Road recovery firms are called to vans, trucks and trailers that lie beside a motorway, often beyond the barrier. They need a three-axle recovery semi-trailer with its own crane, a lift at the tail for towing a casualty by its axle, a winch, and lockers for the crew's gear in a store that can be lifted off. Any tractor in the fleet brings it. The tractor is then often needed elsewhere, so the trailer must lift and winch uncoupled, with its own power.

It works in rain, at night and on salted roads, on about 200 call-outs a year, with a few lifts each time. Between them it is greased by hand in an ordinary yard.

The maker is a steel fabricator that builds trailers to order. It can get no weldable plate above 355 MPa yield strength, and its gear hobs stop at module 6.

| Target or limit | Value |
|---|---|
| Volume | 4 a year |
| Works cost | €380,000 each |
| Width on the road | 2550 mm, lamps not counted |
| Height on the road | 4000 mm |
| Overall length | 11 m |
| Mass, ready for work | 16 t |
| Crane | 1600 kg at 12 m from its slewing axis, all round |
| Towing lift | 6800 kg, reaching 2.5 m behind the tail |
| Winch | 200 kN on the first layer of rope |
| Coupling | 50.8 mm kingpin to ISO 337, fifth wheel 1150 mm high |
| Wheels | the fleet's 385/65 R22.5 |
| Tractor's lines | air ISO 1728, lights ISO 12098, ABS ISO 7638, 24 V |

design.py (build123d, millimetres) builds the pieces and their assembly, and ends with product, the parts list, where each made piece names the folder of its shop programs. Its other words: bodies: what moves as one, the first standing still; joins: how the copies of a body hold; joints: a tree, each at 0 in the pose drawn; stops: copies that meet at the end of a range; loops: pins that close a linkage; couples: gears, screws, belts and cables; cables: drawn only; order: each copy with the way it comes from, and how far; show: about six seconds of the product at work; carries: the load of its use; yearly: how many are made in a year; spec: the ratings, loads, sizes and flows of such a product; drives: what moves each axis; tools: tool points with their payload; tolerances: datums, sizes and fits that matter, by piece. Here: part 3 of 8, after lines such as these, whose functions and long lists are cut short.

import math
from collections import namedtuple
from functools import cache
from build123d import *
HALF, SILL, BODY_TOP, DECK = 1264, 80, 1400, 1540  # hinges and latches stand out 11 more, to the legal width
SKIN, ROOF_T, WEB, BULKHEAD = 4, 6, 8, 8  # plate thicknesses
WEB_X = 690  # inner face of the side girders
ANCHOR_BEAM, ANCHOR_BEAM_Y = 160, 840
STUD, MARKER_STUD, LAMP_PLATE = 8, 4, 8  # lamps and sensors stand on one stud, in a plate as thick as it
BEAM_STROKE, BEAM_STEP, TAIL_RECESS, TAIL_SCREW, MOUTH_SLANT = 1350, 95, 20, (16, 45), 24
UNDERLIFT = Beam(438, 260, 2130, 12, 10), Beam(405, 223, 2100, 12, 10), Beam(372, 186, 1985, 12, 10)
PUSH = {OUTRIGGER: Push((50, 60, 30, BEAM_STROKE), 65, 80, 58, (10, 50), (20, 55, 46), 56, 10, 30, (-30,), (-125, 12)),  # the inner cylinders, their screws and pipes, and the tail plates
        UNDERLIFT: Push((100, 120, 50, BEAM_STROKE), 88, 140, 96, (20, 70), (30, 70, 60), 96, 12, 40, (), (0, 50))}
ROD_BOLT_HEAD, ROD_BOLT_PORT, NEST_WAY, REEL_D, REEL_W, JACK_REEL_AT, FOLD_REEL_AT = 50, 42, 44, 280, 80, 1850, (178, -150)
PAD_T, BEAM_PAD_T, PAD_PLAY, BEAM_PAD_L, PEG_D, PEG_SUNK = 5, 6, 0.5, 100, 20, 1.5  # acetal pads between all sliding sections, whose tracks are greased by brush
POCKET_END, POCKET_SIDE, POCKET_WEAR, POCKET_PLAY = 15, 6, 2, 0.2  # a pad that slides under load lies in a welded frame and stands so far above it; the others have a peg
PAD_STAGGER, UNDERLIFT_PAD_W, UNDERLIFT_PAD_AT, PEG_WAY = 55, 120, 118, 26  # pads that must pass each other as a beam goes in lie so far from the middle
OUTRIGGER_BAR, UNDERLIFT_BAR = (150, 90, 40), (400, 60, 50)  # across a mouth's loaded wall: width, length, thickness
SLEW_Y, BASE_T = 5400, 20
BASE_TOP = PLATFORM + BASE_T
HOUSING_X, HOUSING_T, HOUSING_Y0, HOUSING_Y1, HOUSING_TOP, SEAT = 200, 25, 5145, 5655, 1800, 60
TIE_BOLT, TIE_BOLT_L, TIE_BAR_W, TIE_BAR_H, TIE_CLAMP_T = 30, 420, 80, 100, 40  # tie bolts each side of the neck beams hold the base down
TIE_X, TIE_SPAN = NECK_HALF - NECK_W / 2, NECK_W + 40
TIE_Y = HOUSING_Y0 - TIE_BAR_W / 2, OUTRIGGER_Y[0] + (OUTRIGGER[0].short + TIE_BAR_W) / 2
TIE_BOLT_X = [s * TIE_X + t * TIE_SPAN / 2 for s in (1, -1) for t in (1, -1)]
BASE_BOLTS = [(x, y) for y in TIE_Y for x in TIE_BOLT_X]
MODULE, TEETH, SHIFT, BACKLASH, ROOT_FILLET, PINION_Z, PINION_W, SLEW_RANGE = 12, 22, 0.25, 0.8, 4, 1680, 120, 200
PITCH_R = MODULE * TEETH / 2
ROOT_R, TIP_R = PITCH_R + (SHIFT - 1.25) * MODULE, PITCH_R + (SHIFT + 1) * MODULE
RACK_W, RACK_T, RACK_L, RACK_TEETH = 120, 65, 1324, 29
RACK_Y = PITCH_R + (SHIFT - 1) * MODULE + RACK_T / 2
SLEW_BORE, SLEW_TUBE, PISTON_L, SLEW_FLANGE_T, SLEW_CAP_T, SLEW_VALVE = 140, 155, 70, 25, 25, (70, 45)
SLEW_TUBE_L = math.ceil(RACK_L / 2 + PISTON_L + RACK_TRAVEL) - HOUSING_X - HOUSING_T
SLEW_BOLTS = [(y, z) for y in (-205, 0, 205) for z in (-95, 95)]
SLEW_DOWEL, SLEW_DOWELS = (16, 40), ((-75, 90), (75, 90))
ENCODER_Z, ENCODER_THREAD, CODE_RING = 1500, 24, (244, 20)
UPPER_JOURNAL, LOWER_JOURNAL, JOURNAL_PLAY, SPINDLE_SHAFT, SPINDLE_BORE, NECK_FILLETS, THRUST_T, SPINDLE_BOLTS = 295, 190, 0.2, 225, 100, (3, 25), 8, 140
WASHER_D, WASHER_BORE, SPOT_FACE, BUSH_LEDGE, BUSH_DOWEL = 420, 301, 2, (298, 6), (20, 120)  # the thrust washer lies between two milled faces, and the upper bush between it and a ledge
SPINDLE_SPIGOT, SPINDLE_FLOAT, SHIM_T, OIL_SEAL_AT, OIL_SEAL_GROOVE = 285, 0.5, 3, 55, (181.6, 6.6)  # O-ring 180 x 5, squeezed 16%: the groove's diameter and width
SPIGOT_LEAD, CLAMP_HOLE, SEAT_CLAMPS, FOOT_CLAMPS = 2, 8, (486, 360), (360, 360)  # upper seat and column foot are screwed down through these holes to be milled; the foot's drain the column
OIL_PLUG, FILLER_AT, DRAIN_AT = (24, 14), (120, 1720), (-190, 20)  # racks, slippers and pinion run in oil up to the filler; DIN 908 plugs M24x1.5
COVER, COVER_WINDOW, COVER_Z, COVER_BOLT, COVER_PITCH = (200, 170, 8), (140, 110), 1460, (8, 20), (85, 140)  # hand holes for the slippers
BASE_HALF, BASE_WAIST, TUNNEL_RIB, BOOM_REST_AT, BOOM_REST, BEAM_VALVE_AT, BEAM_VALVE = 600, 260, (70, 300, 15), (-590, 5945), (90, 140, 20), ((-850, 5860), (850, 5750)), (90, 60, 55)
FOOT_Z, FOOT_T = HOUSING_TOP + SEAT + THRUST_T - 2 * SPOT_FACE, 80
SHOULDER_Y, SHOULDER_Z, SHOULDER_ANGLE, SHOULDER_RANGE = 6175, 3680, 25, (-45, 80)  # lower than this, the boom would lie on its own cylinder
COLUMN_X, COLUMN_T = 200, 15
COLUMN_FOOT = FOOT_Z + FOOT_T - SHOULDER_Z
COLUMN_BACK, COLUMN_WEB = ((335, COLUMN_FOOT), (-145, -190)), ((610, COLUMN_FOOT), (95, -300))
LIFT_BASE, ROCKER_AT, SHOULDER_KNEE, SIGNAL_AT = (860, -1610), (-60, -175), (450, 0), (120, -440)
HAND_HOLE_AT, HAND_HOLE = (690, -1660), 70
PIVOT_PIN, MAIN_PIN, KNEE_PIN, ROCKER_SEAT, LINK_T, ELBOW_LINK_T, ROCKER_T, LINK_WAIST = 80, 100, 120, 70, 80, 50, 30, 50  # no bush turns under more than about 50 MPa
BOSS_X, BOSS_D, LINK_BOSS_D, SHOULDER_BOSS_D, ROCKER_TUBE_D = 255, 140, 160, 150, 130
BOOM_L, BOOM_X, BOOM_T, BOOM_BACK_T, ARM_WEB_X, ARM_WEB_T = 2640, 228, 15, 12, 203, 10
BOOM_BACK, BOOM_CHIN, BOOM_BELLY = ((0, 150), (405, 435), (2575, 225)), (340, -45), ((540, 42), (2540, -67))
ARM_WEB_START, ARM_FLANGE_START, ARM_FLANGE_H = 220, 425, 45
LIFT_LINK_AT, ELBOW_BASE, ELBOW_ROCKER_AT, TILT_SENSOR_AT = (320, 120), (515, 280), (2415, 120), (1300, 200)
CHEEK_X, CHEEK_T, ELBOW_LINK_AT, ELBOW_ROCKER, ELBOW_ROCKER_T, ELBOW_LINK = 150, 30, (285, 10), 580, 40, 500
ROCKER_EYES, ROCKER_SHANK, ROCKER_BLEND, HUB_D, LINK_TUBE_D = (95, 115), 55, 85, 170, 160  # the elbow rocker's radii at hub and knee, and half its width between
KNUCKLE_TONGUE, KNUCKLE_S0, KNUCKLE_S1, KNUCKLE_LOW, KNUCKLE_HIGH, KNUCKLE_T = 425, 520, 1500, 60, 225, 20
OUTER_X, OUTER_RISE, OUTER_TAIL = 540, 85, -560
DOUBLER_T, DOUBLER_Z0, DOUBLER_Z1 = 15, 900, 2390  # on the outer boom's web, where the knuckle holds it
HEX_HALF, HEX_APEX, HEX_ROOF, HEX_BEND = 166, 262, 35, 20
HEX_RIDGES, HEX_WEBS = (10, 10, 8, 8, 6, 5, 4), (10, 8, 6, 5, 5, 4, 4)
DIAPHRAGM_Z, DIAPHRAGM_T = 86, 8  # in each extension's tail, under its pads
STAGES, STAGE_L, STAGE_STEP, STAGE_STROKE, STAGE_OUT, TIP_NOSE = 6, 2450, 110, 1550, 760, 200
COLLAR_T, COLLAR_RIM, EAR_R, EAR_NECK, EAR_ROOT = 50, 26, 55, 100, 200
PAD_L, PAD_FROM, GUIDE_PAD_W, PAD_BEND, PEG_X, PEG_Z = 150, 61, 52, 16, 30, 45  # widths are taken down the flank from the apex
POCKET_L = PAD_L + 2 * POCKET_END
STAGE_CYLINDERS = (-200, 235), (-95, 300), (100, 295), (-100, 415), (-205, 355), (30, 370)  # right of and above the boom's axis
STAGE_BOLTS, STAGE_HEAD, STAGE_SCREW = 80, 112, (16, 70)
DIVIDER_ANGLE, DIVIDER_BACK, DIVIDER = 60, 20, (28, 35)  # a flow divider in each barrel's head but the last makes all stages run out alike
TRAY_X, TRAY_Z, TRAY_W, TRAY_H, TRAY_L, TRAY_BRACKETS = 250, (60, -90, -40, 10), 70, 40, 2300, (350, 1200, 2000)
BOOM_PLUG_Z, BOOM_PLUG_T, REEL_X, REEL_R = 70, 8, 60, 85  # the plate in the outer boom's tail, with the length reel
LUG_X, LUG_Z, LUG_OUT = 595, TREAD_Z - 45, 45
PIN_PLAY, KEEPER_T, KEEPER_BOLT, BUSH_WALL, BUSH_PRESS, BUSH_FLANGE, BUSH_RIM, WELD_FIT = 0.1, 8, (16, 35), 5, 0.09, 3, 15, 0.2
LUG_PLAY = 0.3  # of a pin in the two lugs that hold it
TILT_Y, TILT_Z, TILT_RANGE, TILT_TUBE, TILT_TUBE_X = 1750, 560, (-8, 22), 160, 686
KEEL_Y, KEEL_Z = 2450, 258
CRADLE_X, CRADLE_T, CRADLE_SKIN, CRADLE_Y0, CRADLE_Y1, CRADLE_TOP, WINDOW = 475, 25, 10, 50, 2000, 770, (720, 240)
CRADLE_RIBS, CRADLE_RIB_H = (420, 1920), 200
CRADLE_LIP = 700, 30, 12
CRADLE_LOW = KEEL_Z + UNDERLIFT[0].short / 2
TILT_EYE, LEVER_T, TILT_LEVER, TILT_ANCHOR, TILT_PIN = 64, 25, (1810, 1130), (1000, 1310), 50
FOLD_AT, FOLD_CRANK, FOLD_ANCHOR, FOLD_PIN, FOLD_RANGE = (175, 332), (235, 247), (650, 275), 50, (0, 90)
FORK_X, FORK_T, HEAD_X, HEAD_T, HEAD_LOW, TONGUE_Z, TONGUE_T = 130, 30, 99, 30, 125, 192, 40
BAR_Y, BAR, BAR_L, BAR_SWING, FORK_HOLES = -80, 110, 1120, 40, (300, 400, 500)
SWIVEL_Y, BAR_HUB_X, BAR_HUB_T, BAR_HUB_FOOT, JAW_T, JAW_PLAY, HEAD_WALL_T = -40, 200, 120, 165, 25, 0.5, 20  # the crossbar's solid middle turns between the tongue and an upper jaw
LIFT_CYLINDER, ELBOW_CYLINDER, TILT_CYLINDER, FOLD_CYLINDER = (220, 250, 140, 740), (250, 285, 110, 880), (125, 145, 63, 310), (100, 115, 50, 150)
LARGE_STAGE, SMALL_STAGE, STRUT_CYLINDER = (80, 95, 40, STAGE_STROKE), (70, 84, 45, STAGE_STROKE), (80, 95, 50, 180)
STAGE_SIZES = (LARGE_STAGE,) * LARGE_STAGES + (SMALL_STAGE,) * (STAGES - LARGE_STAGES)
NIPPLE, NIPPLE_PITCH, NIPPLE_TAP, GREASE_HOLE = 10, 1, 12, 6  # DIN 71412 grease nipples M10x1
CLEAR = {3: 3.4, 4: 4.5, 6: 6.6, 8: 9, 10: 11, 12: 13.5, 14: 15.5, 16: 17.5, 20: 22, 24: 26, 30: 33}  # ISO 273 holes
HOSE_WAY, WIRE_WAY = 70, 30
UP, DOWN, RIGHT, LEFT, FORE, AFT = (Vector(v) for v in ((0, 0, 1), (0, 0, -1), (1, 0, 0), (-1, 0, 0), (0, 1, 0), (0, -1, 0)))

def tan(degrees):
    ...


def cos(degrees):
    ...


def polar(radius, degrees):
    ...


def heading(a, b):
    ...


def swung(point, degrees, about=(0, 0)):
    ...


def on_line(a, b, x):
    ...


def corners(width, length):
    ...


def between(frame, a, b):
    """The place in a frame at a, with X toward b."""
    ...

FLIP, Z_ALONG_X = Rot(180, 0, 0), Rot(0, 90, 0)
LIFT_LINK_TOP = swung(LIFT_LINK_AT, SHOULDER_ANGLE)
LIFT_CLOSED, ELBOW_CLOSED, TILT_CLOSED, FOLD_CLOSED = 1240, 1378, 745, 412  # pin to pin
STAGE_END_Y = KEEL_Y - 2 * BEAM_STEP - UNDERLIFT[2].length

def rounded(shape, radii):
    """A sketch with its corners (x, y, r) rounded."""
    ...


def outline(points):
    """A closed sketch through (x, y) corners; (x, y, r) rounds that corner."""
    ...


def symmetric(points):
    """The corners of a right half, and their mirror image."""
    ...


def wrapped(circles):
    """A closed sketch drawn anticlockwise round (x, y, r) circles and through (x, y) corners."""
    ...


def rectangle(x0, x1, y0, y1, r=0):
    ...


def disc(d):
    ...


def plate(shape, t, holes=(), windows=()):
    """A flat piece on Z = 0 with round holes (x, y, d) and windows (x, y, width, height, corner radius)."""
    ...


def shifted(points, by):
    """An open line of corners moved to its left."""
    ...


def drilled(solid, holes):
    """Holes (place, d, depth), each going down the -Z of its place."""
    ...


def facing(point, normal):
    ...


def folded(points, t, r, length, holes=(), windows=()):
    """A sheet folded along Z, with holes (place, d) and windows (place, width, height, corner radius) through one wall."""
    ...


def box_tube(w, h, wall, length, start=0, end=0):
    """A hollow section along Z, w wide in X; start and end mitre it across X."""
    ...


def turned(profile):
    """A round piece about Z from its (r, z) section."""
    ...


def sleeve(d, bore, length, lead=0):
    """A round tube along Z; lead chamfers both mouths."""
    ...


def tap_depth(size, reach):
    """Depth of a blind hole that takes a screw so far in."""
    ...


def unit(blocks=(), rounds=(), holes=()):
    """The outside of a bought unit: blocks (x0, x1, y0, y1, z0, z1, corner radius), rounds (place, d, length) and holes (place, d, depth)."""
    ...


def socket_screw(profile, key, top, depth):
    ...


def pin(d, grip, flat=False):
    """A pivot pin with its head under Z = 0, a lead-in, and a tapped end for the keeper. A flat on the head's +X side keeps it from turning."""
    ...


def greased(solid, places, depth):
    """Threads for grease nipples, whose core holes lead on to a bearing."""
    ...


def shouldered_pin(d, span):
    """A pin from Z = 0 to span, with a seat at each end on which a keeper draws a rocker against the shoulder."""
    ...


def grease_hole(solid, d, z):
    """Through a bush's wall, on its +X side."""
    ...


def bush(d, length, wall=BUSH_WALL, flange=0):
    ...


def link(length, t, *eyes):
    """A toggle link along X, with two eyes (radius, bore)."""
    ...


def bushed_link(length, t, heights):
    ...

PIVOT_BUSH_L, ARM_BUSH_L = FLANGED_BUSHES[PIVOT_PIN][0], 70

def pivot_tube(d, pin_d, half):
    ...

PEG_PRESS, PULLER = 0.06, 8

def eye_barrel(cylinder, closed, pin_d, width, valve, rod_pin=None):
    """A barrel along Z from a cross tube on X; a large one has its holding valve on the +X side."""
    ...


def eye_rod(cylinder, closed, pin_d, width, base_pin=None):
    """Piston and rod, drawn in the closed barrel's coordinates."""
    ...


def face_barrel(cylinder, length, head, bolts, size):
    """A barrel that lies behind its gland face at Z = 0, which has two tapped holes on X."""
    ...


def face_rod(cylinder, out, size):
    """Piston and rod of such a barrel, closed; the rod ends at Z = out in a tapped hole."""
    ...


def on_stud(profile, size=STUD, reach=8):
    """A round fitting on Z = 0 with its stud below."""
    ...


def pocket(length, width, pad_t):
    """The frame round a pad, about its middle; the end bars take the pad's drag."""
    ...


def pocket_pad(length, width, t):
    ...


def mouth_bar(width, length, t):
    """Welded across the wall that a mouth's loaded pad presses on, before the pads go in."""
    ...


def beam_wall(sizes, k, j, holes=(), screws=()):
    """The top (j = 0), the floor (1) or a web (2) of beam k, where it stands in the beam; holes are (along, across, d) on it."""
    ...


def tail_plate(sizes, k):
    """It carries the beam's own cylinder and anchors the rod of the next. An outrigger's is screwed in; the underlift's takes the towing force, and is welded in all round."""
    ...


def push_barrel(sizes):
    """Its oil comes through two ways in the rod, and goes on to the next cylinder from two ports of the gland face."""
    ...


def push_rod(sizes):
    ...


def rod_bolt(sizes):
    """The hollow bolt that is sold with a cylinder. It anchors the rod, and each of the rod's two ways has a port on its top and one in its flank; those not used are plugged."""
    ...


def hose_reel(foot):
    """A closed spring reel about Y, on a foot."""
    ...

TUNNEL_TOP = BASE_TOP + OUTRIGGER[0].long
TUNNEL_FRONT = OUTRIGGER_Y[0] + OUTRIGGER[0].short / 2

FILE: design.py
SLEW_BUSH_WALL, SLEW_BUSH_FLANGE, UPPER_BUSH_WALL, SLIPPER_SEAT, PISTON_SPIGOT, SLEW_PORT = 10, 6, 7.5, 40, (25, 30), 12
UPPER_SEAT_X, UPPER_SEAT_Y = 260, HOUSING_Y1 - SLEW_Y + 20
UPPER_BUSH_D, UPPER_BUSH_L, SPOT_FACE_D, TRACK_BORE = UPPER_JOURNAL + 2 * UPPER_BUSH_WALL, SEAT - BUSH_LEDGE[1] - SPOT_FACE, WASHER_D + 4, WASHER_BORE - 1
COVER_BOLTS = [(k * COVER_PITCH[0], s * COVER_PITCH[1] / 2) for k in (-1, 0, 1) for s in (1, -1)]
BUSH_DOWELS = [facing(way * (UPPER_JOURNAL / 2 + 1.5) + UP * SEAT / 2, way) for way in (AFT, FORE)]  # their inner ends, about the upper seat's underside


def make_base_plate():
    """Waisted beside the housing, where the tie bars carry the load."""
    aft, ahead = TIE_Y[0] - TIE_BAR_W / 2 - 12, TIE_Y[1] + TIE_BAR_W / 2 + 12
    waist = [(BASE_HALF, HOUSING_Y0 + 12, 20), (BASE_WAIST, HOUSING_Y0 + 12, 60), (BASE_WAIST, HOUSING_Y1 - 12, 60), (BASE_HALF, HOUSING_Y1 - 12, 20)]
    return plate(outline(symmetric([(BASE_HALF, aft, 20), *waist, (BASE_HALF, ahead, 20)])), BASE_T, [(*p, CLEAR[TIE_BOLT]) for p in BASE_BOLTS] + [(0, SLEW_Y, 255)])


def make_tunnel_rib():
    """From the front tie bar up the tunnel's web."""
    reach, height, t = TUNNEL_RIB
    return plate(outline([(0, 0), (reach, 0), (reach, 30), (15, height), (0, height)]), t)


def make_boom_rest():
    width, height, t = BOOM_REST
    return plate(outline(symmetric([(width / 2, 0), (width / 2 - 20, height, 15)])), t)


def make_beam_valve():
    length, width, height = BEAM_VALVE
    return unit([(-length / 2, length / 2, -width / 2, width / 2, 0, height, 4)])


def make_tie_bar():
    half = max(TIE_BOLT_X) + 50
    return plate(rectangle(-half, half, -TIE_BAR_W / 2, TIE_BAR_W / 2), TIE_BAR_H, [(x, 0, CLEAR[TIE_BOLT]) for x in TIE_BOLT_X])


def make_tie_clamp():
    half = TIE_SPAN / 2 + 40
    return plate(rectangle(-half, half, -TIE_BAR_W / 2, TIE_BAR_W / 2), TIE_CLAMP_T, [(s * TIE_SPAN / 2, 0, CLEAR[TIE_BOLT]) for s in (1, -1)])


def make_housing_wall():
    shape = outline([(HOUSING_Y0, BASE_TOP), (HOUSING_Y1 + 4, BASE_TOP), (HOUSING_Y1 + 4, TUNNEL_TOP), (TUNNEL_FRONT - 30, TUNNEL_TOP), (TUNNEL_FRONT - 30, TUNNEL_TOP + 25), (HOUSING_Y1 + 130, HOUSING_TOP + SEAT - 10),
                     (HOUSING_Y1 + 30, HOUSING_TOP + SEAT - 10), (HOUSING_Y1 + 30, HOUSING_TOP), (HOUSING_Y0, HOUSING_TOP)])
    holes = [(SLEW_Y + s * RACK_Y, PINION_Z, SLEW_BORE + 2) for s in (1, -1)] + [(SLEW_Y, BASE_TOP + SEAT / 2, NIPPLE), (SLEW_Y + DRAIN_AT[0], BASE_TOP + DRAIN_AT[1], OIL_PLUG[0])]
    holes += [(SLEW_Y + y, PINION_Z + z, 20) for y, z in SLEW_BOLTS] + [(SLEW_Y + y, PINION_Z + z, SLEW_DOWEL[0]) for y, z in SLEW_DOWELS] + [(SLEW_Y + y, COVER_Z + z, COVER_BOLT[0]) for y, z in COVER_BOLTS]
    return plate(shape, HOUSING_T, holes, [(SLEW_Y, COVER_Z, *COVER_WINDOW, 30)])


def housing_end(holes=()):
    return plate(rectangle(-HOUSING_X, HOUSING_X, BASE_TOP, HOUSING_TOP), HOUSING_T, [(0, PINION_Z, SLIPPER_SEAT), *holes])


def make_housing_end():
    return housing_end([(0, ENCODER_Z, ENCODER_THREAD), (*FILLER_AT, OIL_PLUG[0])])


def make_housing_front():
    return housing_end()


def make_housing_cover():
    """It is set on liquid gasket, like the flanges of the slew tubes."""
    width, height, t = COVER
    return plate(rectangle(-width / 2, width / 2, -height / 2, height / 2, 15), t, [(*at, CLEAR[COVER_BOLT[0]]) for at in COVER_BOLTS])


@cache
def make_oil_plug():
    size, reach = OIL_PLUG
    return socket_screw([(0, -reach), (size / 2, -reach), (size / 2, 0), (14.5, 0), (14.5, 4), (0, 4)], 12, 4, 8)


def make_lower_seat():
    """Between the housing's walls, through which its grease comes."""
    seat = plate(rectangle(-HOUSING_X, HOUSING_X, -150, 150, 30), SEAT, [(0, 0, LOWER_JOURNAL + 2 * SLEW_BUSH_WALL)])
    return drilled(seat, [(facing(way * HOUSING_X + UP * SEAT / 2, way), NIPPLE - NIPPLE_PITCH, HOUSING_X) for way in (RIGHT, LEFT)])


def upper_seat_plate():
    return plate(rectangle(-UPPER_SEAT_X, UPPER_SEAT_X, -UPPER_SEAT_Y, UPPER_SEAT_Y + 9, 30), SEAT, [(0, 0, BUSH_LEDGE[0])])


def make_upper_seat():
    """Spot-faced for the thrust washer, and bored down to the ledge on which its bush stands."""
    holes = [(Pos(0, 0, SEAT), SPOT_FACE_D, SPOT_FACE), (Pos(0, 0, SEAT), UPPER_BUSH_D, SEAT - BUSH_LEDGE[1])] + [(place * FLIP, BUSH_DOWEL[0], UPPER_SEAT_Y) for place in BUSH_DOWELS]
    holes += [(Pos(x, y, SEAT), CLAMP_HOLE, SEAT) for x, y in corners(*SEAT_CLAMPS)]
    return greased(drilled(upper_seat_plate(), holes), [facing((UPPER_SEAT_X, 0, SEAT / 2), RIGHT)], UPPER_SEAT_X)


def make_lower_slew_bush():
    """Greased from both sides, under the seal that holds the oil in the housing."""
    ring = bush(LOWER_JOURNAL, SEAT + SLEW_BUSH_FLANGE, SLEW_BUSH_WALL, SLEW_BUSH_FLANGE)
    return drilled(ring, [(facing(way * (LOWER_JOURNAL / 2 + 20) + UP * (SLEW_BUSH_FLANGE + SEAT / 2), way), GREASE_HOLE, 25) for way in (RIGHT, LEFT)])


def make_upper_slew_bush():
    """Two dowels through the seat keep it from creeping round."""
    ring = grease_hole(sleeve(UPPER_BUSH_D + BUSH_PRESS, UPPER_JOURNAL, UPPER_BUSH_L), UPPER_JOURNAL, SEAT / 2 - BUSH_LEDGE[1])
    return drilled(ring, [(Pos(0, 0, -BUSH_LEDGE[1]) * place * Pos(0, 0, 10), BUSH_DOWEL[0], 20) for place in BUSH_DOWELS])


def make_thrust_washer():
    return plate(disc(WASHER_D), THRUST_T, [(0, 0, WASHER_BORE)])


SLIPPER_L = HOUSING_Y1 - HOUSING_T - SLEW_Y - RACK_Y - RACK_T / 2 - 0.1


def make_rack_slipper():
    """A bronze plug that backs a rack at the pinion. It is faced to the length that the welded housing asks for, which sets the backlash."""
    spigot = (SLIPPER_SEAT + BUSH_PRESS) / 2
    return turned([(0, -HOUSING_T), (spigot - 1, -HOUSING_T), (spigot, 1 - HOUSING_T), (spigot, 0), (40, 0), (40, SLIPPER_L - 2), (38, SLIPPER_L), (0, SLIPPER_L)])


def tooth_gap():
    """The space between two involute teeth, about +X. The root's fillets begin at the base circle."""
    base, half = PITCH_R * cos(20), (math.pi * MODULE + BACKLASH) / 4 - SHIFT * MODULE * tan(20)
    start = math.degrees(half / PITCH_R - tan(20)) + 20
    unwound = math.sqrt(((TIP_R + 1) / base) ** 2 - 1)
    flank = [swung((base, -base * roll), start + math.degrees(roll)) for roll in (unwound * k / 12 for k in range(13))]
    centre = swung((base, -ROOT_FILLET), start)
    root = [flank[0], swung((ROOT_FILLET, 0), 135, centre), (centre[0] - ROOT_FILLET, centre[1])]
    with BuildSketch() as sketch:
        with BuildLine():
            for s in (1, -1):
                Spline([(x, s * y) for x, y in flank])
                ThreePointArc([(x, s * y) for x, y in root])
            Line(root[-1], (root[-1][0], -root[-1][1]))
            ThreePointArc(flank[-1], (TIP_R + 1, 0), (flank[-1][0], -flank[-1][1]))
        make_face()
    return sketch.sketch


SPINDLE_END, SPINDLE_COLLAR, SPINDLE_TOP = SHIM_T - SPINDLE_FLOAT, FOOT_Z - BASE_TOP, FOOT_Z + FOOT_T - BASE_TOP
PINION_LOW = PINION_Z - PINION_W / 2 - BASE_TOP
SPINDLE_SCREWS = [polar(SPINDLE_BOLTS / 2, 45 + 90 * k) for k in range(4)]


def spindle_profile():
    """The outside from the lower end up: journal, shaft, pinion blank, the cutter's run-out with its fillets, journal, and the spigot for the column's foot."""
    low, high, shaft, neck, spigot = (LOWER_JOURNAL - JOURNAL_PLAY) / 2, (UPPER_JOURNAL - JOURNAL_PLAY) / 2, SPINDLE_SHAFT / 2, ROOT_R - 0.5, (SPINDLE_SPIGOT - PIN_PLAY) / 2
    teeth, shoulder = PINION_LOW + PINION_W, HOUSING_TOP - BASE_TOP - 2
    return [(low - 2, SPINDLE_END), (low, SPINDLE_END + 2), (low, 70), (low + 2, 71), (shaft, 170), (shaft, 220), (neck, PINION_LOW), (TIP_R, PINION_LOW), (TIP_R, teeth), (neck, teeth, NECK_FILLETS[0]),
            (neck, shoulder, NECK_FILLETS[1]), (high, shoulder), (high, SPINDLE_COLLAR), (spigot + SPIGOT_LEAD - 0.5, SPINDLE_COLLAR), (spigot, SPINDLE_COLLAR + SPIGOT_LEAD - 0.5), (spigot, SPINDLE_TOP + 12)]


def make_spindle():
    """The column's hollow spindle with the slew pinion."""
    profile = spindle_profile()
    with BuildPart() as part:
        add(turned([(SPINDLE_BORE / 2, profile[0][1]), *profile, (SPINDLE_BORE / 2, profile[-1][1])]))
        with BuildSketch(Plane.XY.offset(PINION_LOW)):
            with PolarLocations(0, TEETH, 180 / TEETH):
                add(tooth_gap())
        extrude(amount=PINION_W + 2 * NECK_FILLETS[0], mode=Mode.SUBTRACT)
        with Locations((0, 0, OIL_SEAL_AT - OIL_SEAL_GROOVE[1] / 2)):
            add(sleeve(LOWER_JOURNAL, *OIL_SEAL_GROOVE), mode=Mode.SUBTRACT)
    return drilled(part.part, [(Pos(x, y, profile[0][1]) * FLIP, 12, tap_depth(12, 20)) for x, y in SPINDLE_SCREWS])


def spindle_disc(d, t):
    return plate(disc(d), t, [(0, 0, SPINDLE_BORE)] + [(*p, CLEAR[12]) for p in SPINDLE_SCREWS])


def make_spindle_keeper():
    return spindle_disc(245, 15)


def make_spindle_shim():
    """It is ground to what the welded housing and column ask for, which sets the spindle's float."""
    return spindle_disc(LOWER_JOURNAL - 6, SHIM_T)


def make_spindle_seal():
    with BuildPart() as part:
        Torus((OIL_SEAL_GROOVE[0] + LOWER_JOURNAL) / 4, SEAL_CORD / 2)
    return part.part


def rack_gap():
    """The space between two teeth, open toward +Y."""
    half, top = (math.pi * MODULE + BACKLASH) / 4, RACK_T / 2
    return outline(symmetric([(half - 1.25 * MODULE * tan(20), top - 2.25 * MODULE, ROOT_FILLET), (half + MODULE * tan(20), top)]))


def make_slew_rack():
    """Along X, with its teeth toward +Y."""
    gap = rack_gap()
    with BuildPart() as part:
        Box(RACK_L, RACK_T, RACK_W)
        with BuildSketch():
            with GridLocations(math.pi * MODULE, 0, RACK_TEETH + 1, 1):
                add(gap)
        extrude(amount=RACK_W, both=True, mode=Mode.SUBTRACT)
    return drilled(part.part, [(facing((s * RACK_L / 2, 0, 0), RIGHT * s), PISTON_SPIGOT[0], PISTON_SPIGOT[1] + 6) for s in (1, -1)])


SEAL_AT, SEAL_CORD, SEAL_GROOVE, BACK_UP = 45, 5, (131.6, 6.6), 2  # O-ring 130 x 5, squeezed 16%: the groove's diameter and width, and the back-up ring's


def make_slew_piston():
    """Solid, so that no oil passes its seal by; it only pushes."""
    r, floor, w = SLEW_BORE / 2 - 0.05, SEAL_GROOVE[0] / 2, SEAL_GROOVE[1] / 2
    spigot, reach = (PISTON_SPIGOT[0] + PEG_PRESS) / 2, PISTON_SPIGOT[1]
    return turned([(0, -reach), (spigot - 1, -reach), (spigot, 2 - reach), (spigot, 0), (r - 2, 0), (r, 2), (r, SEAL_AT - w - BACK_UP), (floor, SEAL_AT - w - BACK_UP), (floor, SEAL_AT + w), (r, SEAL_AT + w),
                   (r, PISTON_L - 2), (r - 2, PISTON_L), (0, PISTON_L)])


def make_piston_seal():
    with BuildPart() as part:
        Torus((SEAL_GROOVE[0] + SLEW_BORE) / 4, SEAL_CORD / 2)
    return part.part


def make_back_up_ring():
    return sleeve(SLEW_BORE, SEAL_GROOVE[0], BACK_UP)


def make_slew_tube():
    return sleeve(SLEW_TUBE, SLEW_BORE, SLEW_TUBE_L, 2)


def make_slew_cap():
    return plate(disc(SLEW_TUBE + 12), SLEW_CAP_T, [(0, 0, SLEW_PORT)])


def make_slew_valve():
    """Welded over a cap's port. Both slew lines pass through it along X: one feeds the tube, and the other opens the valve."""
    half, t = SLEW_VALVE[0] / 2, SLEW_VALVE[1]
    return unit([(-half, half, -half, half, 0, t, 4)], holes=[(FLIP, SLEW_PORT, 20)])


def make_slew_flange():
    holes = [(s * RACK_Y, 0, SLEW_TUBE + WELD_FIT) for s in (1, -1)]
    return plate(rectangle(-255, 255, -118, 118, 25), SLEW_FLANGE_T, holes + [(*p, CLEAR[20]) for p in SLEW_BOLTS] + [(*p, SLEW_DOWEL[0]) for p in SLEW_DOWELS])


# ---------------------------------------------------------------- column

COLUMN_OUT = COLUMN_X + COLUMN_T
SHOULDER_TUBE_X = BOOM_X - 6


def foot_plate():
    ahead, aft = SHOULDER_Y - COLUMN_BACK[0][0] - SLEW_Y + 25, SHOULDER_Y - 985 - SLEW_Y - 25
    return plate(outline(symmetric([(COLUMN_OUT + 25, aft, 40), (COLUMN_OUT + 25, ahead, 40)])), FOOT_T, [(0, 0, SPINDLE_SPIGOT)])


def make_column_foot():
    """Bored for the spindle's spigot; the thrust washer's track is milled after welding."""
    with BuildPart() as part:
        add(foot_plate())
        chamfer(part.faces().sort_by(Axis.Z)[0].inner_wires()[0].edges(), SPIGOT_LEAD)
        add(sleeve(SPOT_FACE_D, TRACK_BORE, SPOT_FACE), mode=Mode.SUBTRACT)
    return drilled(part.part, [(Pos(x, y, FOOT_T), CLAMP_HOLE, FOOT_T) for x, y in corners(*FOOT_CLAMPS)])


def make_column_side():
    shape = wrapped([COLUMN_BACK[0], (985, COLUMN_FOOT), (990, LIFT_BASE[1] + 20), (350, -745), (165, -140), (0, 0, 110), COLUMN_BACK[1]])
    return plate(shape, COLUMN_T, [(*p, BOSS_D + WELD_FIT) for p in ((0, 0), LIFT_BASE)] + [(*ROCKER_AT, ROCKER_TUBE_D + WELD_FIT), (*SIGNAL_AT, STUD), (*HAND_HOLE_AT, HAND_HOLE)])


def make_column_ring():
    """Round the hole through which the hoses are reached as they leave the spindle."""
    return plate(disc(HAND_HOLE + 50), COLUMN_T, [(0, 0, HAND_HOLE)])


def column_wall(line, windows):
    """A plate across the column, along a line of its side view."""
    length = math.dist(*line)
    return plate(rectangle(-COLUMN_X, COLUMN_X, 5, length - 20), 12, windows=[(0, at, width, height, 40) for at, width, height in windows])


def make_column_back():
    return column_wall(COLUMN_BACK, [(330, 200, 380), (900, 200, 380), (1330, 200, 260)])


def make_column_web():
    return column_wall(COLUMN_WEB, [(130, 220, 130)])


def make_shoulder_tube():
    return pivot_tube(BOSS_D, MAIN_PIN, SHOULDER_TUBE_X)


ROCKER_TUBE_X = BOSS_X + KEEPER_T + 12  # the rockers pass over the heads of the boom's pins
LIFT_BOSS_X, ROCKER_X, LIFT_LINK_X = COLUMN_X - 30, ROCKER_TUBE_X + 1, ARM_WEB_X - 1 - LINK_T
KNEE_EYE, TIE_D = (85, KNEE_PIN + 2 * BUSH_WALL), 60

SHOULDER_LINK = math.dist(SHOULDER_KNEE, LIFT_LINK_TOP)
LINK_SIZES = (SHOULDER_LINK, LINK_T, (LINK_T / 2, LINK_T / 2)), (ELBOW_LINK, ELBOW_LINK_T, (LINK_T / 2, ELBOW_LINK_T - LINK_T / 2))  # length, thickness, and the middles of the bushes from the inner face


def make_rocker_tube():
    return pivot_tube(ROCKER_TUBE_D, PIVOT_PIN, ROCKER_TUBE_X)


def make_lift_boss():
    return sleeve(BOSS_D, MAIN_PIN, BOSS_X - LIFT_BOSS_X, 1)


def make_main_pin():
    return pin(MAIN_PIN, 2 * BOSS_X, True)


def make_link_pin():
    return pin(KNEE_PIN, 2 * BOSS_X, True)


def make_rocker_pin():
    return shouldered_pin(PIVOT_PIN, 2 * ROCKER_X)


def make_shoulder_knee_pin():
    return shouldered_pin(KNEE_PIN, 2 * ROCKER_X)


def make_shoulder_rocker():
    return link(math.dist(ROCKER_AT, SHOULDER_KNEE), ROCKER_T, (70, ROCKER_SEAT), (70, ROCKER_SEAT))


def make_shoulder_link():
    return bushed_link(*LINK_SIZES[0])


def make_shoulder_link_tie():
    return sleeve(TIE_D, TIE_D - 20, 2 * LIFT_LINK_X)


def make_lift_barrel():
    return eye_barrel(LIFT_CYLINDER, LIFT_CLOSED, MAIN_PIN, 2 * (LIFT_BOSS_X - 1), True, KNEE_PIN)


def make_lift_rod():
    return eye_rod(LIFT_CYLINDER, LIFT_CLOSED, KNEE_PIN, 2 * (LIFT_LINK_X - 1), MAIN_PIN)


# ---------------------------------------------------------------- inner boom

BOOM_BOSSES, LINK_BOSSES = (ELBOW_BASE, (BOOM_L, 0)), (LIFT_LINK_AT, ELBOW_ROCKER_AT)
BOSS_HOLES = [(*p, LINK_BOSS_D + WELD_FIT) for p in LINK_BOSSES] + [(*p, BOSS_D + WELD_FIT) for p in BOOM_BOSSES]
ELBOW_TUBE_X = ARM_WEB_X - 1
ELBOW_LINK_X = CHEEK_X - 2 - ELBOW_LINK_T
ELBOW_ROCKER_X = ELBOW_LINK_X - 1 - ELBOW_ROCKER_T
FLANGE_FROM, FLANGE_TO = ARM_FLANGE_START - BOOM_BELLY[0][0], round(math.dist(*BOOM_BELLY))  # along the belly


def make_boom_side():
    heel, crown, nose = BOOM_BACK
    shape = wrapped([(0, 0, 110), BOOM_CHIN, *BOOM_BELLY, (BOOM_L, 0, 100), (nose[0] + 15, nose[1] + 8), (crown[0] - 3, crown[1] + 10), (heel[0] - 10, heel[1] + 5)])
    return plate(shape, BOOM_T, [(0, 0, SHOULDER_BOSS_D + WELD_FIT), (*TILT_SENSOR_AT, STUD), *BOSS_HOLES])


def make_boom_back():
    return folded(BOOM_BACK[::-1], BOOM_BACK_T, 40, 2 * BOOM_X)


def make_boom_web():
    """The inner wall of each of the twin box arms, notched over its flange."""
    (heel, crown, nose), _ = shifted(BOOM_BACK, -BOOM_BACK_T)
    bend = shifted(BOOM_BACK, -BOOM_BACK_T - 45)[0][1]
    notch = [swung(p, heading(*BOOM_BELLY), BOOM_BELLY[0]) for p in ((FLANGE_FROM - 5, -15), (FLANGE_FROM - 5, ARM_FLANGE_H), (FLANGE_TO + 5, ARM_FLANGE_H), (FLANGE_TO + 5, 5))]
    shape = wrapped([(ARM_WEB_START, notch[0][1]), *notch, (BOOM_L, 0, 90), nose, (*bend, 45), (ARM_WEB_START, on_line(heel, crown, ARM_WEB_START))])
    return plate(shape, ARM_WEB_T, [*BOSS_HOLES, (*TILT_SENSOR_AT, WIRE_WAY)])


def make_boom_flange():
    return plate(rectangle(0, ARM_FLANGE_H, 0, BOOM_X - ARM_WEB_X), FLANGE_TO - FLANGE_FROM)


def make_shoulder_boss():
    return sleeve(SHOULDER_BOSS_D, MAIN_PIN, BOSS_X - SHOULDER_TUBE_X - 1, 1)


def make_boom_boss():
    return sleeve(BOSS_D, MAIN_PIN, BOSS_X - ARM_WEB_X, 1)


def make_link_boss():
    return sleeve(LINK_BOSS_D, KNEE_PIN + LUG_PLAY, BOSS_X - ARM_WEB_X, 1)


def make_elbow_rocker():
    """Waisted, so that the link's tube passes it when the boom is folded. The hub is welded in right through, and is the eye at that end."""
    with BuildSketch() as sketch:
        add(rectangle(0, ELBOW_ROCKER, -ROCKER_SHANK, ROCKER_SHANK))
        for x, r in zip((0, ELBOW_ROCKER), ROCKER_EYES):
            with Locations((x, 0)):
                Circle(r)
        fillet([corner for corner in sketch.vertices() if round(abs(corner.Y)) == ROCKER_SHANK], ROCKER_BLEND)
    return plate(sketch.sketch, ELBOW_ROCKER_T, [(0, 0, HUB_D + WELD_FIT), (ELBOW_ROCKER, 0, KNEE_PIN + LUG_PLAY)])


def make_rocker_hub():
    return pivot_tube(HUB_D, KNEE_PIN, ELBOW_TUBE_X)


def make_elbow_link():
    return bushed_link(*LINK_SIZES[1])


def make_elbow_link_tie():
    """The tube between the links' upper eyes, in which their bushes run on."""
    return sleeve(LINK_TUBE_D, KNEE_EYE[1], 2 * ELBOW_LINK_X)


def make_link_ring():
    """Welded on the outside of a link's knee, for the rest of its bush."""
    return sleeve(LINK_TUBE_D, KNEE_EYE[1], LINK_T - ELBOW_LINK_T)


ELBOW_KNEE_X = ELBOW_LINK_X + LINK_T + 0.5  # the links turn between head and keeper


def make_elbow_knee_pin():
    return pin(KNEE_PIN, 2 * ELBOW_KNEE_X)


def make_cheek_pin():
    return pin(KNEE_PIN, 2 * (CHEEK_X + CHEEK_T), True)


def make_elbow_barrel():
    return eye_barrel(ELBOW_CYLINDER, ELBOW_CLOSED, MAIN_PIN, 2 * ELBOW_TUBE_X, True, KNEE_PIN)


def make_elbow_rod():
    return eye_rod(ELBOW_CYLINDER, ELBOW_CLOSED, KNEE_PIN, 2 * (ELBOW_ROCKER_X - 1), MAIN_PIN)


# ---------------------------------------------------------------- knuckle and outer boom

CHEEK_OUT, KNUCKLE_X = CHEEK_X + CHEEK_T, OUTER_X - HEX_HALF - DOUBLER_T
KNUCKLE_WALL = KNUCKLE_HIGH - KNUCKLE_LOW - 2 * KNUCKLE_T
KNUCKLE_DIAGONAL = (KNUCKLE_S0 + 22, -CHEEK_OUT), (KNUCKLE_S1, KNUCKLE_X)


def make_knuckle_cheek():
    """Its waist takes the rocker's hub when the boom is folded."""
    top, waist = KNUCKLE_HIGH - KNUCKLE_T, (205, -54)
    shape = wrapped([(0, 0, 95), waist, (*ELBOW_LINK_AT, 90), (KNUCKLE_S0, 0), (KNUCKLE_S0, top), (120, top)])
    return plate(rounded(shape, [(*waist, 60)]), CHEEK_T, [(0, 0, BOSS_D + WELD_FIT), (*ELBOW_LINK_AT, KNEE_PIN + LUG_PLAY)])


def make_elbow_tube():
    return pivot_tube(BOSS_D, MAIN_PIN, ELBOW_TUBE_X)


def make_knuckle_top():
    """In plan: along the boom and to its right."""
    return plate(outline([(140, -CHEEK_OUT - 8), (KNUCKLE_S0 + 35, -CHEEK_OUT - 8), (KNUCKLE_S1 + 25, KNUCKLE_X), (KNUCKLE_S0 - 15, KNUCKLE_X), (320, CHEEK_OUT + 8), (140, CHEEK_OUT + 8)]), KNUCKLE_T)


def make_knuckle_floor():
    """With a tongue between the cheeks, relieved at its root."""
    tongue = [(KNUCKLE_S0, CHEEK_X - 12), (KNUCKLE_S0 - 12, CHEEK_X - 12), (KNUCKLE_S0 - 12, CHEEK_X), (KNUCKLE_TONGUE, CHEEK_X)]
    box = [(KNUCKLE_S0, -CHEEK_OUT - 8), (KNUCKLE_S0 + 35, -CHEEK_OUT - 8), (KNUCKLE_S1 + 25, KNUCKLE_X), (KNUCKLE_S0, KNUCKLE_X)]
    return plate(outline([*box, *tongue, *[(s, -x) for s, x in reversed(tongue)]]), KNUCKLE_T)


def make_knuckle_wall():
    return plate(rectangle(-CHEEK_OUT, KNUCKLE_X, 0, KNUCKLE_WALL), KNUCKLE_T)


def make_knuckle_brace():
    return plate(rectangle(2, math.dist(*KNUCKLE_DIAGONAL) - 18, 0, KNUCKLE_WALL), KNUCKLE_T)


def hexagon(k, grow=0, inside=False):
    """Half width, shoulder height and apex height of the outside or the inside of boom section k."""
    gaps, walls = k * (PAD_T + PAD_PLAY) - grow, k + inside
    half, apex = HEX_HALF - gaps - sum(HEX_WEBS[:walls]), HEX_APEX - (gaps + sum(HEX_RIDGES[:walls])) / cos(HEX_ROOF)
    return half, apex - half * tan(HEX_ROOF), apex


def hexagon_sketch(k, grow, r, r_shoulder=None, inside=False):
    half, shoulder, apex = hexagon(k, grow, inside)
    return outline(symmetric([(0, -apex, r), (half, -shoulder, r_shoulder or r), (half, shoulder, r_shoulder or r), (0, apex, r)]))


def stage_length(k):
    return STAGE_L + TIP_NOSE * (k == STAGES)


def chevron_place(k, at_mouth):
    """The outer apex of the pads that lie outside the ridge at a section's tail, or inside it at the mouth."""
    return Pos(0, hexagon(k, inside=True)[2], STAGE_L - POCKET_L) if at_mouth else Pos(0, hexagon(k, PAD_T)[2])


ROOF_NORMAL = tan(HEX_ROOF), 1, 0
PAD_PEG = facing((PEG_X, -PEG_X * tan(HEX_ROOF), PEG_Z), ROOF_NORMAL)  # on a pad's outer face


def peg_place(k, at_mouth):
    """Between pad and ridge, with Z into the pad."""
    return chevron_place(k, at_mouth) * PAD_PEG * (FLIP if at_mouth else Pos(0, 0, -PAD_T))


def boom_pad_width(k):
    """Of the pads that carry extension k: down the flank to their pocket's bar at the ridge's edge."""
    return int(hexagon(k, inside=True)[0] / cos(HEX_ROOF) + (HEX_RIDGES[k] + PAD_T) * tan(HEX_ROOF)) - PAD_FROM - POCKET_SIDE - 1


def flank_places(k, at_mouth):
    """The seats of the pair of pads on the top of a section's tail or in the bottom of its mouth, with X along the boom and Z off the ridge."""
    down = PAD_FROM + boom_pad_width(k + at_mouth) / 2
    seats = [Rot(0, 0, -s * HEX_ROOF) * Location(Plane((s * down, 0, POCKET_L / 2), UP, FORE)) for s in (1, -1)]
    return [chevron_place(k, at_mouth) * seat * (FLIP if at_mouth else Pos(0, 0, -PAD_T)) for seat in seats]


def section_ridge(k):
    """The folded top or bottom of a section, which are alike. It meets the webs at their inner edges, which leaves a groove for the weld; a hole that takes no peg lets water out."""
    wall = HEX_RIDGES[k]
    x, y = swung((wall, 0), 90 - HEX_ROOF, hexagon(k, inside=True)[:2])
    holes = [(peg_place(k, False), PEG_D)] * (k > 0) + [(peg_place(k, True), PEG_D)] * (k < STAGES)
    return folded([(x, y), (0, hexagon(k)[2]), (-x, y)], wall, HEX_BEND, stage_length(k), holes)


def section_web(k):
    """The side of a section, along Y. Square ends."""
    shoulder = hexagon(k, inside=True)[1]
    return plate(rectangle(-shoulder, shoulder, 0, stage_length(k)), HEX_WEBS[k])


def section_filler(k, t, holes):
    return plate(hexagon_sketch(k, 0, HEX_BEND + 1, 5, True), t, holes)


DRAW_WIRE_X = REEL_X - REEL_R - 1


def diaphragm(k):
    """Welded into an extension's tail, it leads the pads' load into the webs; the draw wire passes through it."""
    return section_filler(k, DIAPHRAGM_T, [(DRAW_WIRE_X, 0, 60)])


def boom_pad(k):
    return pocket_pad(PAD_L, boom_pad_width(k), PAD_T)


def boom_pocket(k):
    return pocket(PAD_L, boom_pad_width(k), PAD_T)


def make_guide_pad():
    """A chevron on the ridges that the load lifts off, narrow enough to pass between the pockets; its origin is its outer apex."""
    return folded([polar(GUIDE_PAD_W, -HEX_ROOF), (0, 0), polar(GUIDE_PAD_W, 180 + HEX_ROOF)], PAD_T, PAD_BEND, POCKET_L, [(PAD_PEG, PEG_D)])


def collar(k):
    """The ring at a section's mouth, with ears for the gland of the next cylinder and for the rod of its own."""
    ears, bend = STAGE_CYLINDERS[max(k - 1, 0):k + 1], HEX_BEND + HEX_RIDGES[k]
    half, _, apex = hexagon(k)
    with BuildSketch() as sketch:
        add(hexagon_sketch(k, COLLAR_RIM, bend + COLLAR_RIM))
        roots = [(max(-half + 80, min(half - 80, x)), 60) for x, _ in ears]
        for root, ear in zip(roots, ears):
            reach = math.dist(root, ear)
            with Locations(between(Pos(), root, ear)):
                add(outline([(0, -EAR_ROOT / 2), (reach, -EAR_NECK / 2), (reach, EAR_NECK / 2), (0, EAR_ROOT / 2)]))
            with Locations(ear):
                Circle(EAR_R)
        if k in (1, 4):  # two ears that stand close are one
            add(wrapped([(*ear, EAR_R) for ear in ears]))
            add(outline([roots[0], *sorted(ears, reverse=True)]))
        if 0 < k < len(TRAY_Z):
            add(rectangle(half, TRAY_X + TRAY_W / 2 + 4, TRAY_Z[k] - TRAY_H / 2 - 4, TRAY_Z[k] + TRAY_H / 2 + 4))
        if k in (4, 5):
            add(rectangle(-35, 35, -apex - 115, 30 - apex, 15))
        add(hexagon_sketch(k, WELD_FIT / 2, bend, 2), mode=Mode.SUBTRACT)
    holes = [(*STAGE_CYLINDERS[k - 1], CLEAR[20])] * (k > 0) + [(0, -apex - 80, 28)] * (k in (4, 5))
    if k < STAGES:
        x, y = STAGE_CYLINDERS[k]
        holes += [(x, y, STAGE_SIZES[k][2] + 4)] + [(x + s * STAGE_BOLTS / 2, y, CLEAR[STAGE_SCREW[0]]) for s in (1, -1)]
    return plate(sketch.sketch, COLLAR_T, holes)


def make_outer_boom_ridge():
    return section_ridge(0)


def make_outer_boom_web():
    return section_web(0)


def make_outer_boom_collar():
    return collar(0)


def make_outer_boom_doubler():
    """It runs out in a taper at each end."""
    half = hexagon(0, inside=True)[1]
    return plate(outline(symmetric([(half - 80, DOUBLER_Z0), (half, DOUBLER_Z0 + 100), (half, DOUBLER_Z1 - 100), (half - 80, DOUBLER_Z1)])), DOUBLER_T)


def make_extension_1_ridge():
    return section_ridge(1)


def make_extension_1_web():
    return section_web(1)


def make_extension_1_collar():
    return collar(1)


def make_extension_1_diaphragm():
    return diaphragm(1)


def make_extension_2_ridge():
    return section_ridge(2)


def make_extension_2_web():
    return section_web(2)


def make_extension_2_collar():
    return collar(2)


def make_extension_2_diaphragm():
    return diaphragm(2)


def make_extension_3_ridge():
    return section_ridge(3)


def make_extension_3_web():
    return section_web(3)


def make_extension_3_collar():
    return collar(3)


def make_extension_3_diaphragm():
    return diaphragm(3)


def make_extension_4_ridge():
    return section_ridge(4)


def make_extension_4_web():
    return section_web(4)


def make_extension_4_collar():
    return collar(4)


def make_extension_4_diaphragm():
    return diaphragm(4)


def make_extension_5_ridge():
    return section_ridge(5)


def make_extension_5_web():
    return section_web(5)


def make_extension_5_collar():
    return collar(5)


def make_extension_5_diaphragm():
    return diaphragm(5)


def make_extension_6_ridge():
    return section_ridge(6)


def make_extension_6_web():
    return section_web(6)


def make_extension_6_collar():
    return collar(6)


def make_extension_6_diaphragm():
    return diaphragm(6)


def make_boom_pad():
    return boom_pad(1)


def make_boom_pad_2():
    return boom_pad(2)


def make_boom_pad_3():
    return boom_pad(3)


def make_boom_pad_4():
    return boom_pad(4)


def make_boom_pad_5():
    return boom_pad(5)


def make_boom_pad_6():
    return boom_pad(6)


def make_boom_pocket():
    return boom_pocket(1)


def make_boom_pocket_2():
    return boom_pocket(2)


def make_boom_pocket_3():
    return boom_pocket(3)


def make_boom_pocket_4():
    return boom_pocket(4)


def make_boom_pocket_5():
    return boom_pocket(5)


def make_boom_pocket_6():
    return boom_pocket(6)


def make_boom_plug():
    return section_filler(0, BOOM_PLUG_T, [(REEL_X, 0, STUD), (DRAW_WIRE_X, 0, 16)])


DIVIDER_PORT = Rot(0, 0, DIVIDER_ANGLE) * facing((STAGE_HEAD / 2, 0, -DIVIDER_BACK), RIGHT)


def stage_barrel(cylinder):
    return drilled(face_barrel(cylinder, STAGE_STROKE + 300, STAGE_HEAD, STAGE_BOLTS, STAGE_SCREW[0]), [(DIVIDER_PORT, OIL_PLUG[0], OIL_PLUG[1] + 3)])


def make_flow_divider():
    d, height = DIVIDER
    return on_stud([(d / 2, 0), (d / 2, height - 4), (d / 2 - 4, height), (0, height)], *OIL_PLUG)


def make_large_stage_barrel():
    return stage_barrel(LARGE_STAGE)


def make_large_stage_rod():
    return face_rod(LARGE_STAGE, STAGE_STEP, 20)


def make_stage_barrel():
    return stage_barrel(SMALL_STAGE)


def make_stage_rod():
    return face_rod(SMALL_STAGE, STAGE_STEP, 20)


def make_tip_plate():
    return plate(hexagon_sketch(STAGES, -2, HEX_BEND + 2), 8)


def make_hose_tray():
    return box_tube(TRAY_W, TRAY_H, 2, TRAY_L)


def make_tray_bracket():
    return plate(rectangle(HEX_HALF, TRAY_X + TRAY_W / 2, TRAY_H / 2, TRAY_H / 2 + 40), 12)


SHACKLE_PIN, SHACKLE_GAP, LUG_T = 28, 44, 40


def make_lifting_lug():
    """Its foot lies on X = 0, and its eye stands out along X."""
    return plate(wrapped([(0, -40), (LUG_OUT, 0, 36), (0, 40)]), LUG_T, [(LUG_OUT, 0, SHACKLE_PIN + 1)])


TIP_EYE = -hexagon(STAGES)[2] - 50


def make_tip_lug():
    with BuildSketch() as sketch:
        add(wrapped([(-65, TIP_EYE + 110), (0, TIP_EYE, 36), (65, TIP_EYE + 110)]))
        add(hexagon_sketch(STAGES, 0, HEX_BEND + HEX_RIDGES[-1]), mode=Mode.SUBTRACT)
    return plate(sketch.sketch, LUG_T, [(0, TIP_EYE, SHACKLE_PIN + 1)])


def make_shackle():
    """A bow shackle of 8.5 t: the pin's axis is X, and the bow hangs toward -Z."""
    x = SHACKLE_GAP / 2 + 13
    with BuildPart() as part:
        with BuildLine(Plane.XZ) as path:
            neck = TangentArc((x, -20), (x + 12, -56), tangent=(0, -1))
            TangentArc(neck @ 1, (-x - 12, -56), tangent=neck % 1)
            mirror(neck, Plane.YZ)
        with BuildSketch(Plane.XY.offset(-20)):
            with Locations((x, 0)):
                Circle(12)
        sweep(path=path.line)
        with Locations(*[Pos(s * x, 0) * Rot(0, 90, 0) for s in (1, -1)]):
            Cylinder(30, 26)
    return drilled(part.part, [(facing((x + 13, 0, 0), RIGHT), SHACKLE_PIN + 0.4, 26), (facing((-x - 13, 0, 0), LEFT), SHACKLE_PIN, 26)])


def make_shackle_pin():
    reach = SHACKLE_GAP + 52
    return turned([(0, -reach), (SHACKLE_PIN / 2, -reach), (SHACKLE_PIN / 2, 0), (24, 0), (24, 10), (16, 26), (0, 26)])


# ---------------------------------------------------------------- underlift

TILT_DOUBLER, TILT_BOLTS, TILT_FLANGE = 25, 120, 12
TILT_GRIP = TILT_EYE + 2 + 2 * LEVER_T
BAR_FRONT, BAR_HUB_R = BAR_Y + BAR / 2 - SWIVEL_Y, SWIVEL_Y - BAR_Y + BAR / 2  # its faces lie so far ahead of the swivel pin and behind it
HEAD_CHEEK_Y = SWIVEL_Y + (BAR_FRONT + (HEAD_X + HEAD_T) * cos(90 - BAR_SWING)) / cos(BAR_SWING)  # the crossbar's stop
HEAD_WALL_Y = math.ceil(HEAD_CHEEK_Y) + 5


def make_keel():
    return beam_wall(UNDERLIFT, 0, 2)


def make_keel_flange():
    return beam_wall(UNDERLIFT, 0, 0)


def make_underlift_stage():
    return beam_wall(UNDERLIFT, 1, 2)


def make_stage_flange():
    return beam_wall(UNDERLIFT, 1, 0)


def make_underlift_end_stage():
    return beam_wall(UNDERLIFT, 2, 2, [(UNDERLIFT[2].length - FOLD_ANCHOR[0] + STAGE_END_Y, FOLD_ANCHOR[1] - KEEL_Z, FOLD_PIN + 24)])


def make_end_stage_flange():
    return beam_wall(UNDERLIFT, 2, 0)


def make_keel_tail_plate():
    return tail_plate(UNDERLIFT, 0)


def make_stage_tail_plate():
    return tail_plate(UNDERLIFT, 1)


def make_end_stage_tail_plate():
    return tail_plate(UNDERLIFT, 2)


def make_underlift_pad():
    return pocket_pad(BEAM_PAD_L, UNDERLIFT_PAD_W, BEAM_PAD_T)


def make_underlift_pocket():
    return pocket(BEAM_PAD_L, UNDERLIFT_PAD_W, BEAM_PAD_T)


def make_underlift_mouth_bar():
    return mouth_bar(*UNDERLIFT_BAR)


def make_underlift_barrel():
    return push_barrel(UNDERLIFT)


def make_underlift_rod():
    return push_rod(UNDERLIFT)


def make_underlift_rod_bolt():
    return rod_bolt(UNDERLIFT)


def make_fold_hose_reel():
    """Its foot is welded to the keel's tail plate, beside the way of its hoses."""
    up, back = FOLD_REEL_AT
    return hose_reel((10 - up + PUSH[UNDERLIFT].way[1], 100 - up, -REEL_W / 2, 14 - REEL_W / 2, 0, TAIL_RECESS - back, 0))


def make_cradle_floor():
    windows = [(x, sum(CRADLE_RIBS) / 2, width, 1150, 70) for x, width in ((-345, 170), (0, 300), (345, 170))]
    return plate(rectangle(-CRADLE_X - CRADLE_T - 10, CRADLE_X + CRADLE_T + 10, CRADLE_Y0 + 20, CRADLE_Y1), CRADLE_SKIN, windows=windows)


def make_cradle_side():
    low, top = CRADLE_LOW + CRADLE_SKIN, CRADLE_TOP - CRADLE_SKIN
    shape = outline([(CRADLE_Y0 + 20, low), (CRADLE_Y1 - 20, low), (CRADLE_Y1 - 20, CRADLE_TOP - 100), (CRADLE_Y1 - 120, top), (CRADLE_Y0 + 20, top)])
    return plate(shape, CRADLE_T, [(TILT_Y, TILT_Z, TILT_TUBE + WELD_FIT)], [(y, (low + top) / 2, 340, 160, 75) for y in (760, 1240)])


def make_cradle_rib():
    """Leads the keel's load out to the cradle's sides."""
    return plate(rectangle(-CRADLE_X, CRADLE_X, 0, CRADLE_RIB_H), CRADLE_T)


def make_cradle_face():
    return plate(rectangle(-CRADLE_X - CRADLE_T, CRADLE_X + CRADLE_T, CRADLE_LOW, CRADLE_TOP, 12), 20, windows=[(0, (CRADLE_LOW + CRADLE_TOP) / 2 - 10, *WINDOW, 10)])


def make_cradle_lip():
    width, reach, t = CRADLE_LIP
    return plate(outline(symmetric([(width / 2, 0), (width / 2, -reach, 10)])), t)


def make_cradle_top():
    return plate(rectangle(-CRADLE_X - CRADLE_T, CRADLE_X + CRADLE_T, CRADLE_Y0 + 20, 620), CRADLE_SKIN, windows=[(s * 200, 260, 260, 130, 20) for s in (1, -1)])


def make_tilt_tube():
    return pivot_tube(TILT_TUBE, PIVOT_PIN, TILT_TUBE_X)


def make_tilt_lever():
    return plate(wrapped([(TILT_Y, TILT_Z, 160), (*TILT_LEVER, 60)]), LEVER_T, [(TILT_Y, TILT_Z, TILT_TUBE + WELD_FIT), (*TILT_LEVER, TILT_PIN + LUG_PLAY)])


def make_tilt_anchor():
    y, z = ANCHOR_BEAM_Y + ANCHOR_BEAM / 2, BODY_TOP - ANCHOR_BEAM / 2
    return plate(wrapped([(y, z - 60), (*TILT_ANCHOR, 55), (y, z + 60)]), LEVER_T, [(*TILT_ANCHOR, TILT_PIN + LUG_PLAY)])


def make_tilt_doubler():
    return plate(disc(190), TILT_DOUBLER, [(0, 0, PIVOT_PIN)] + [(0, s * TILT_BOLTS / 2, 12) for s in (1, -1)])


TRUNNION_L = WEB_X + WEB + TILT_DOUBLER - TILT_TUBE_X + PIVOT_BUSH_L


def make_trunnion():
    r = (PIVOT_PIN - PIN_PLAY) / 2
    blank = turned([(0, -TILT_FLANGE), (75, -TILT_FLANGE), (75, 0), (r, 0), (r, TRUNNION_L - 3), (r - 1, TRUNNION_L), (0, TRUNNION_L)])
    return drilled(blank, [(Pos(0, s * TILT_BOLTS / 2), CLEAR[12], TILT_FLANGE) for s in (1, -1)])
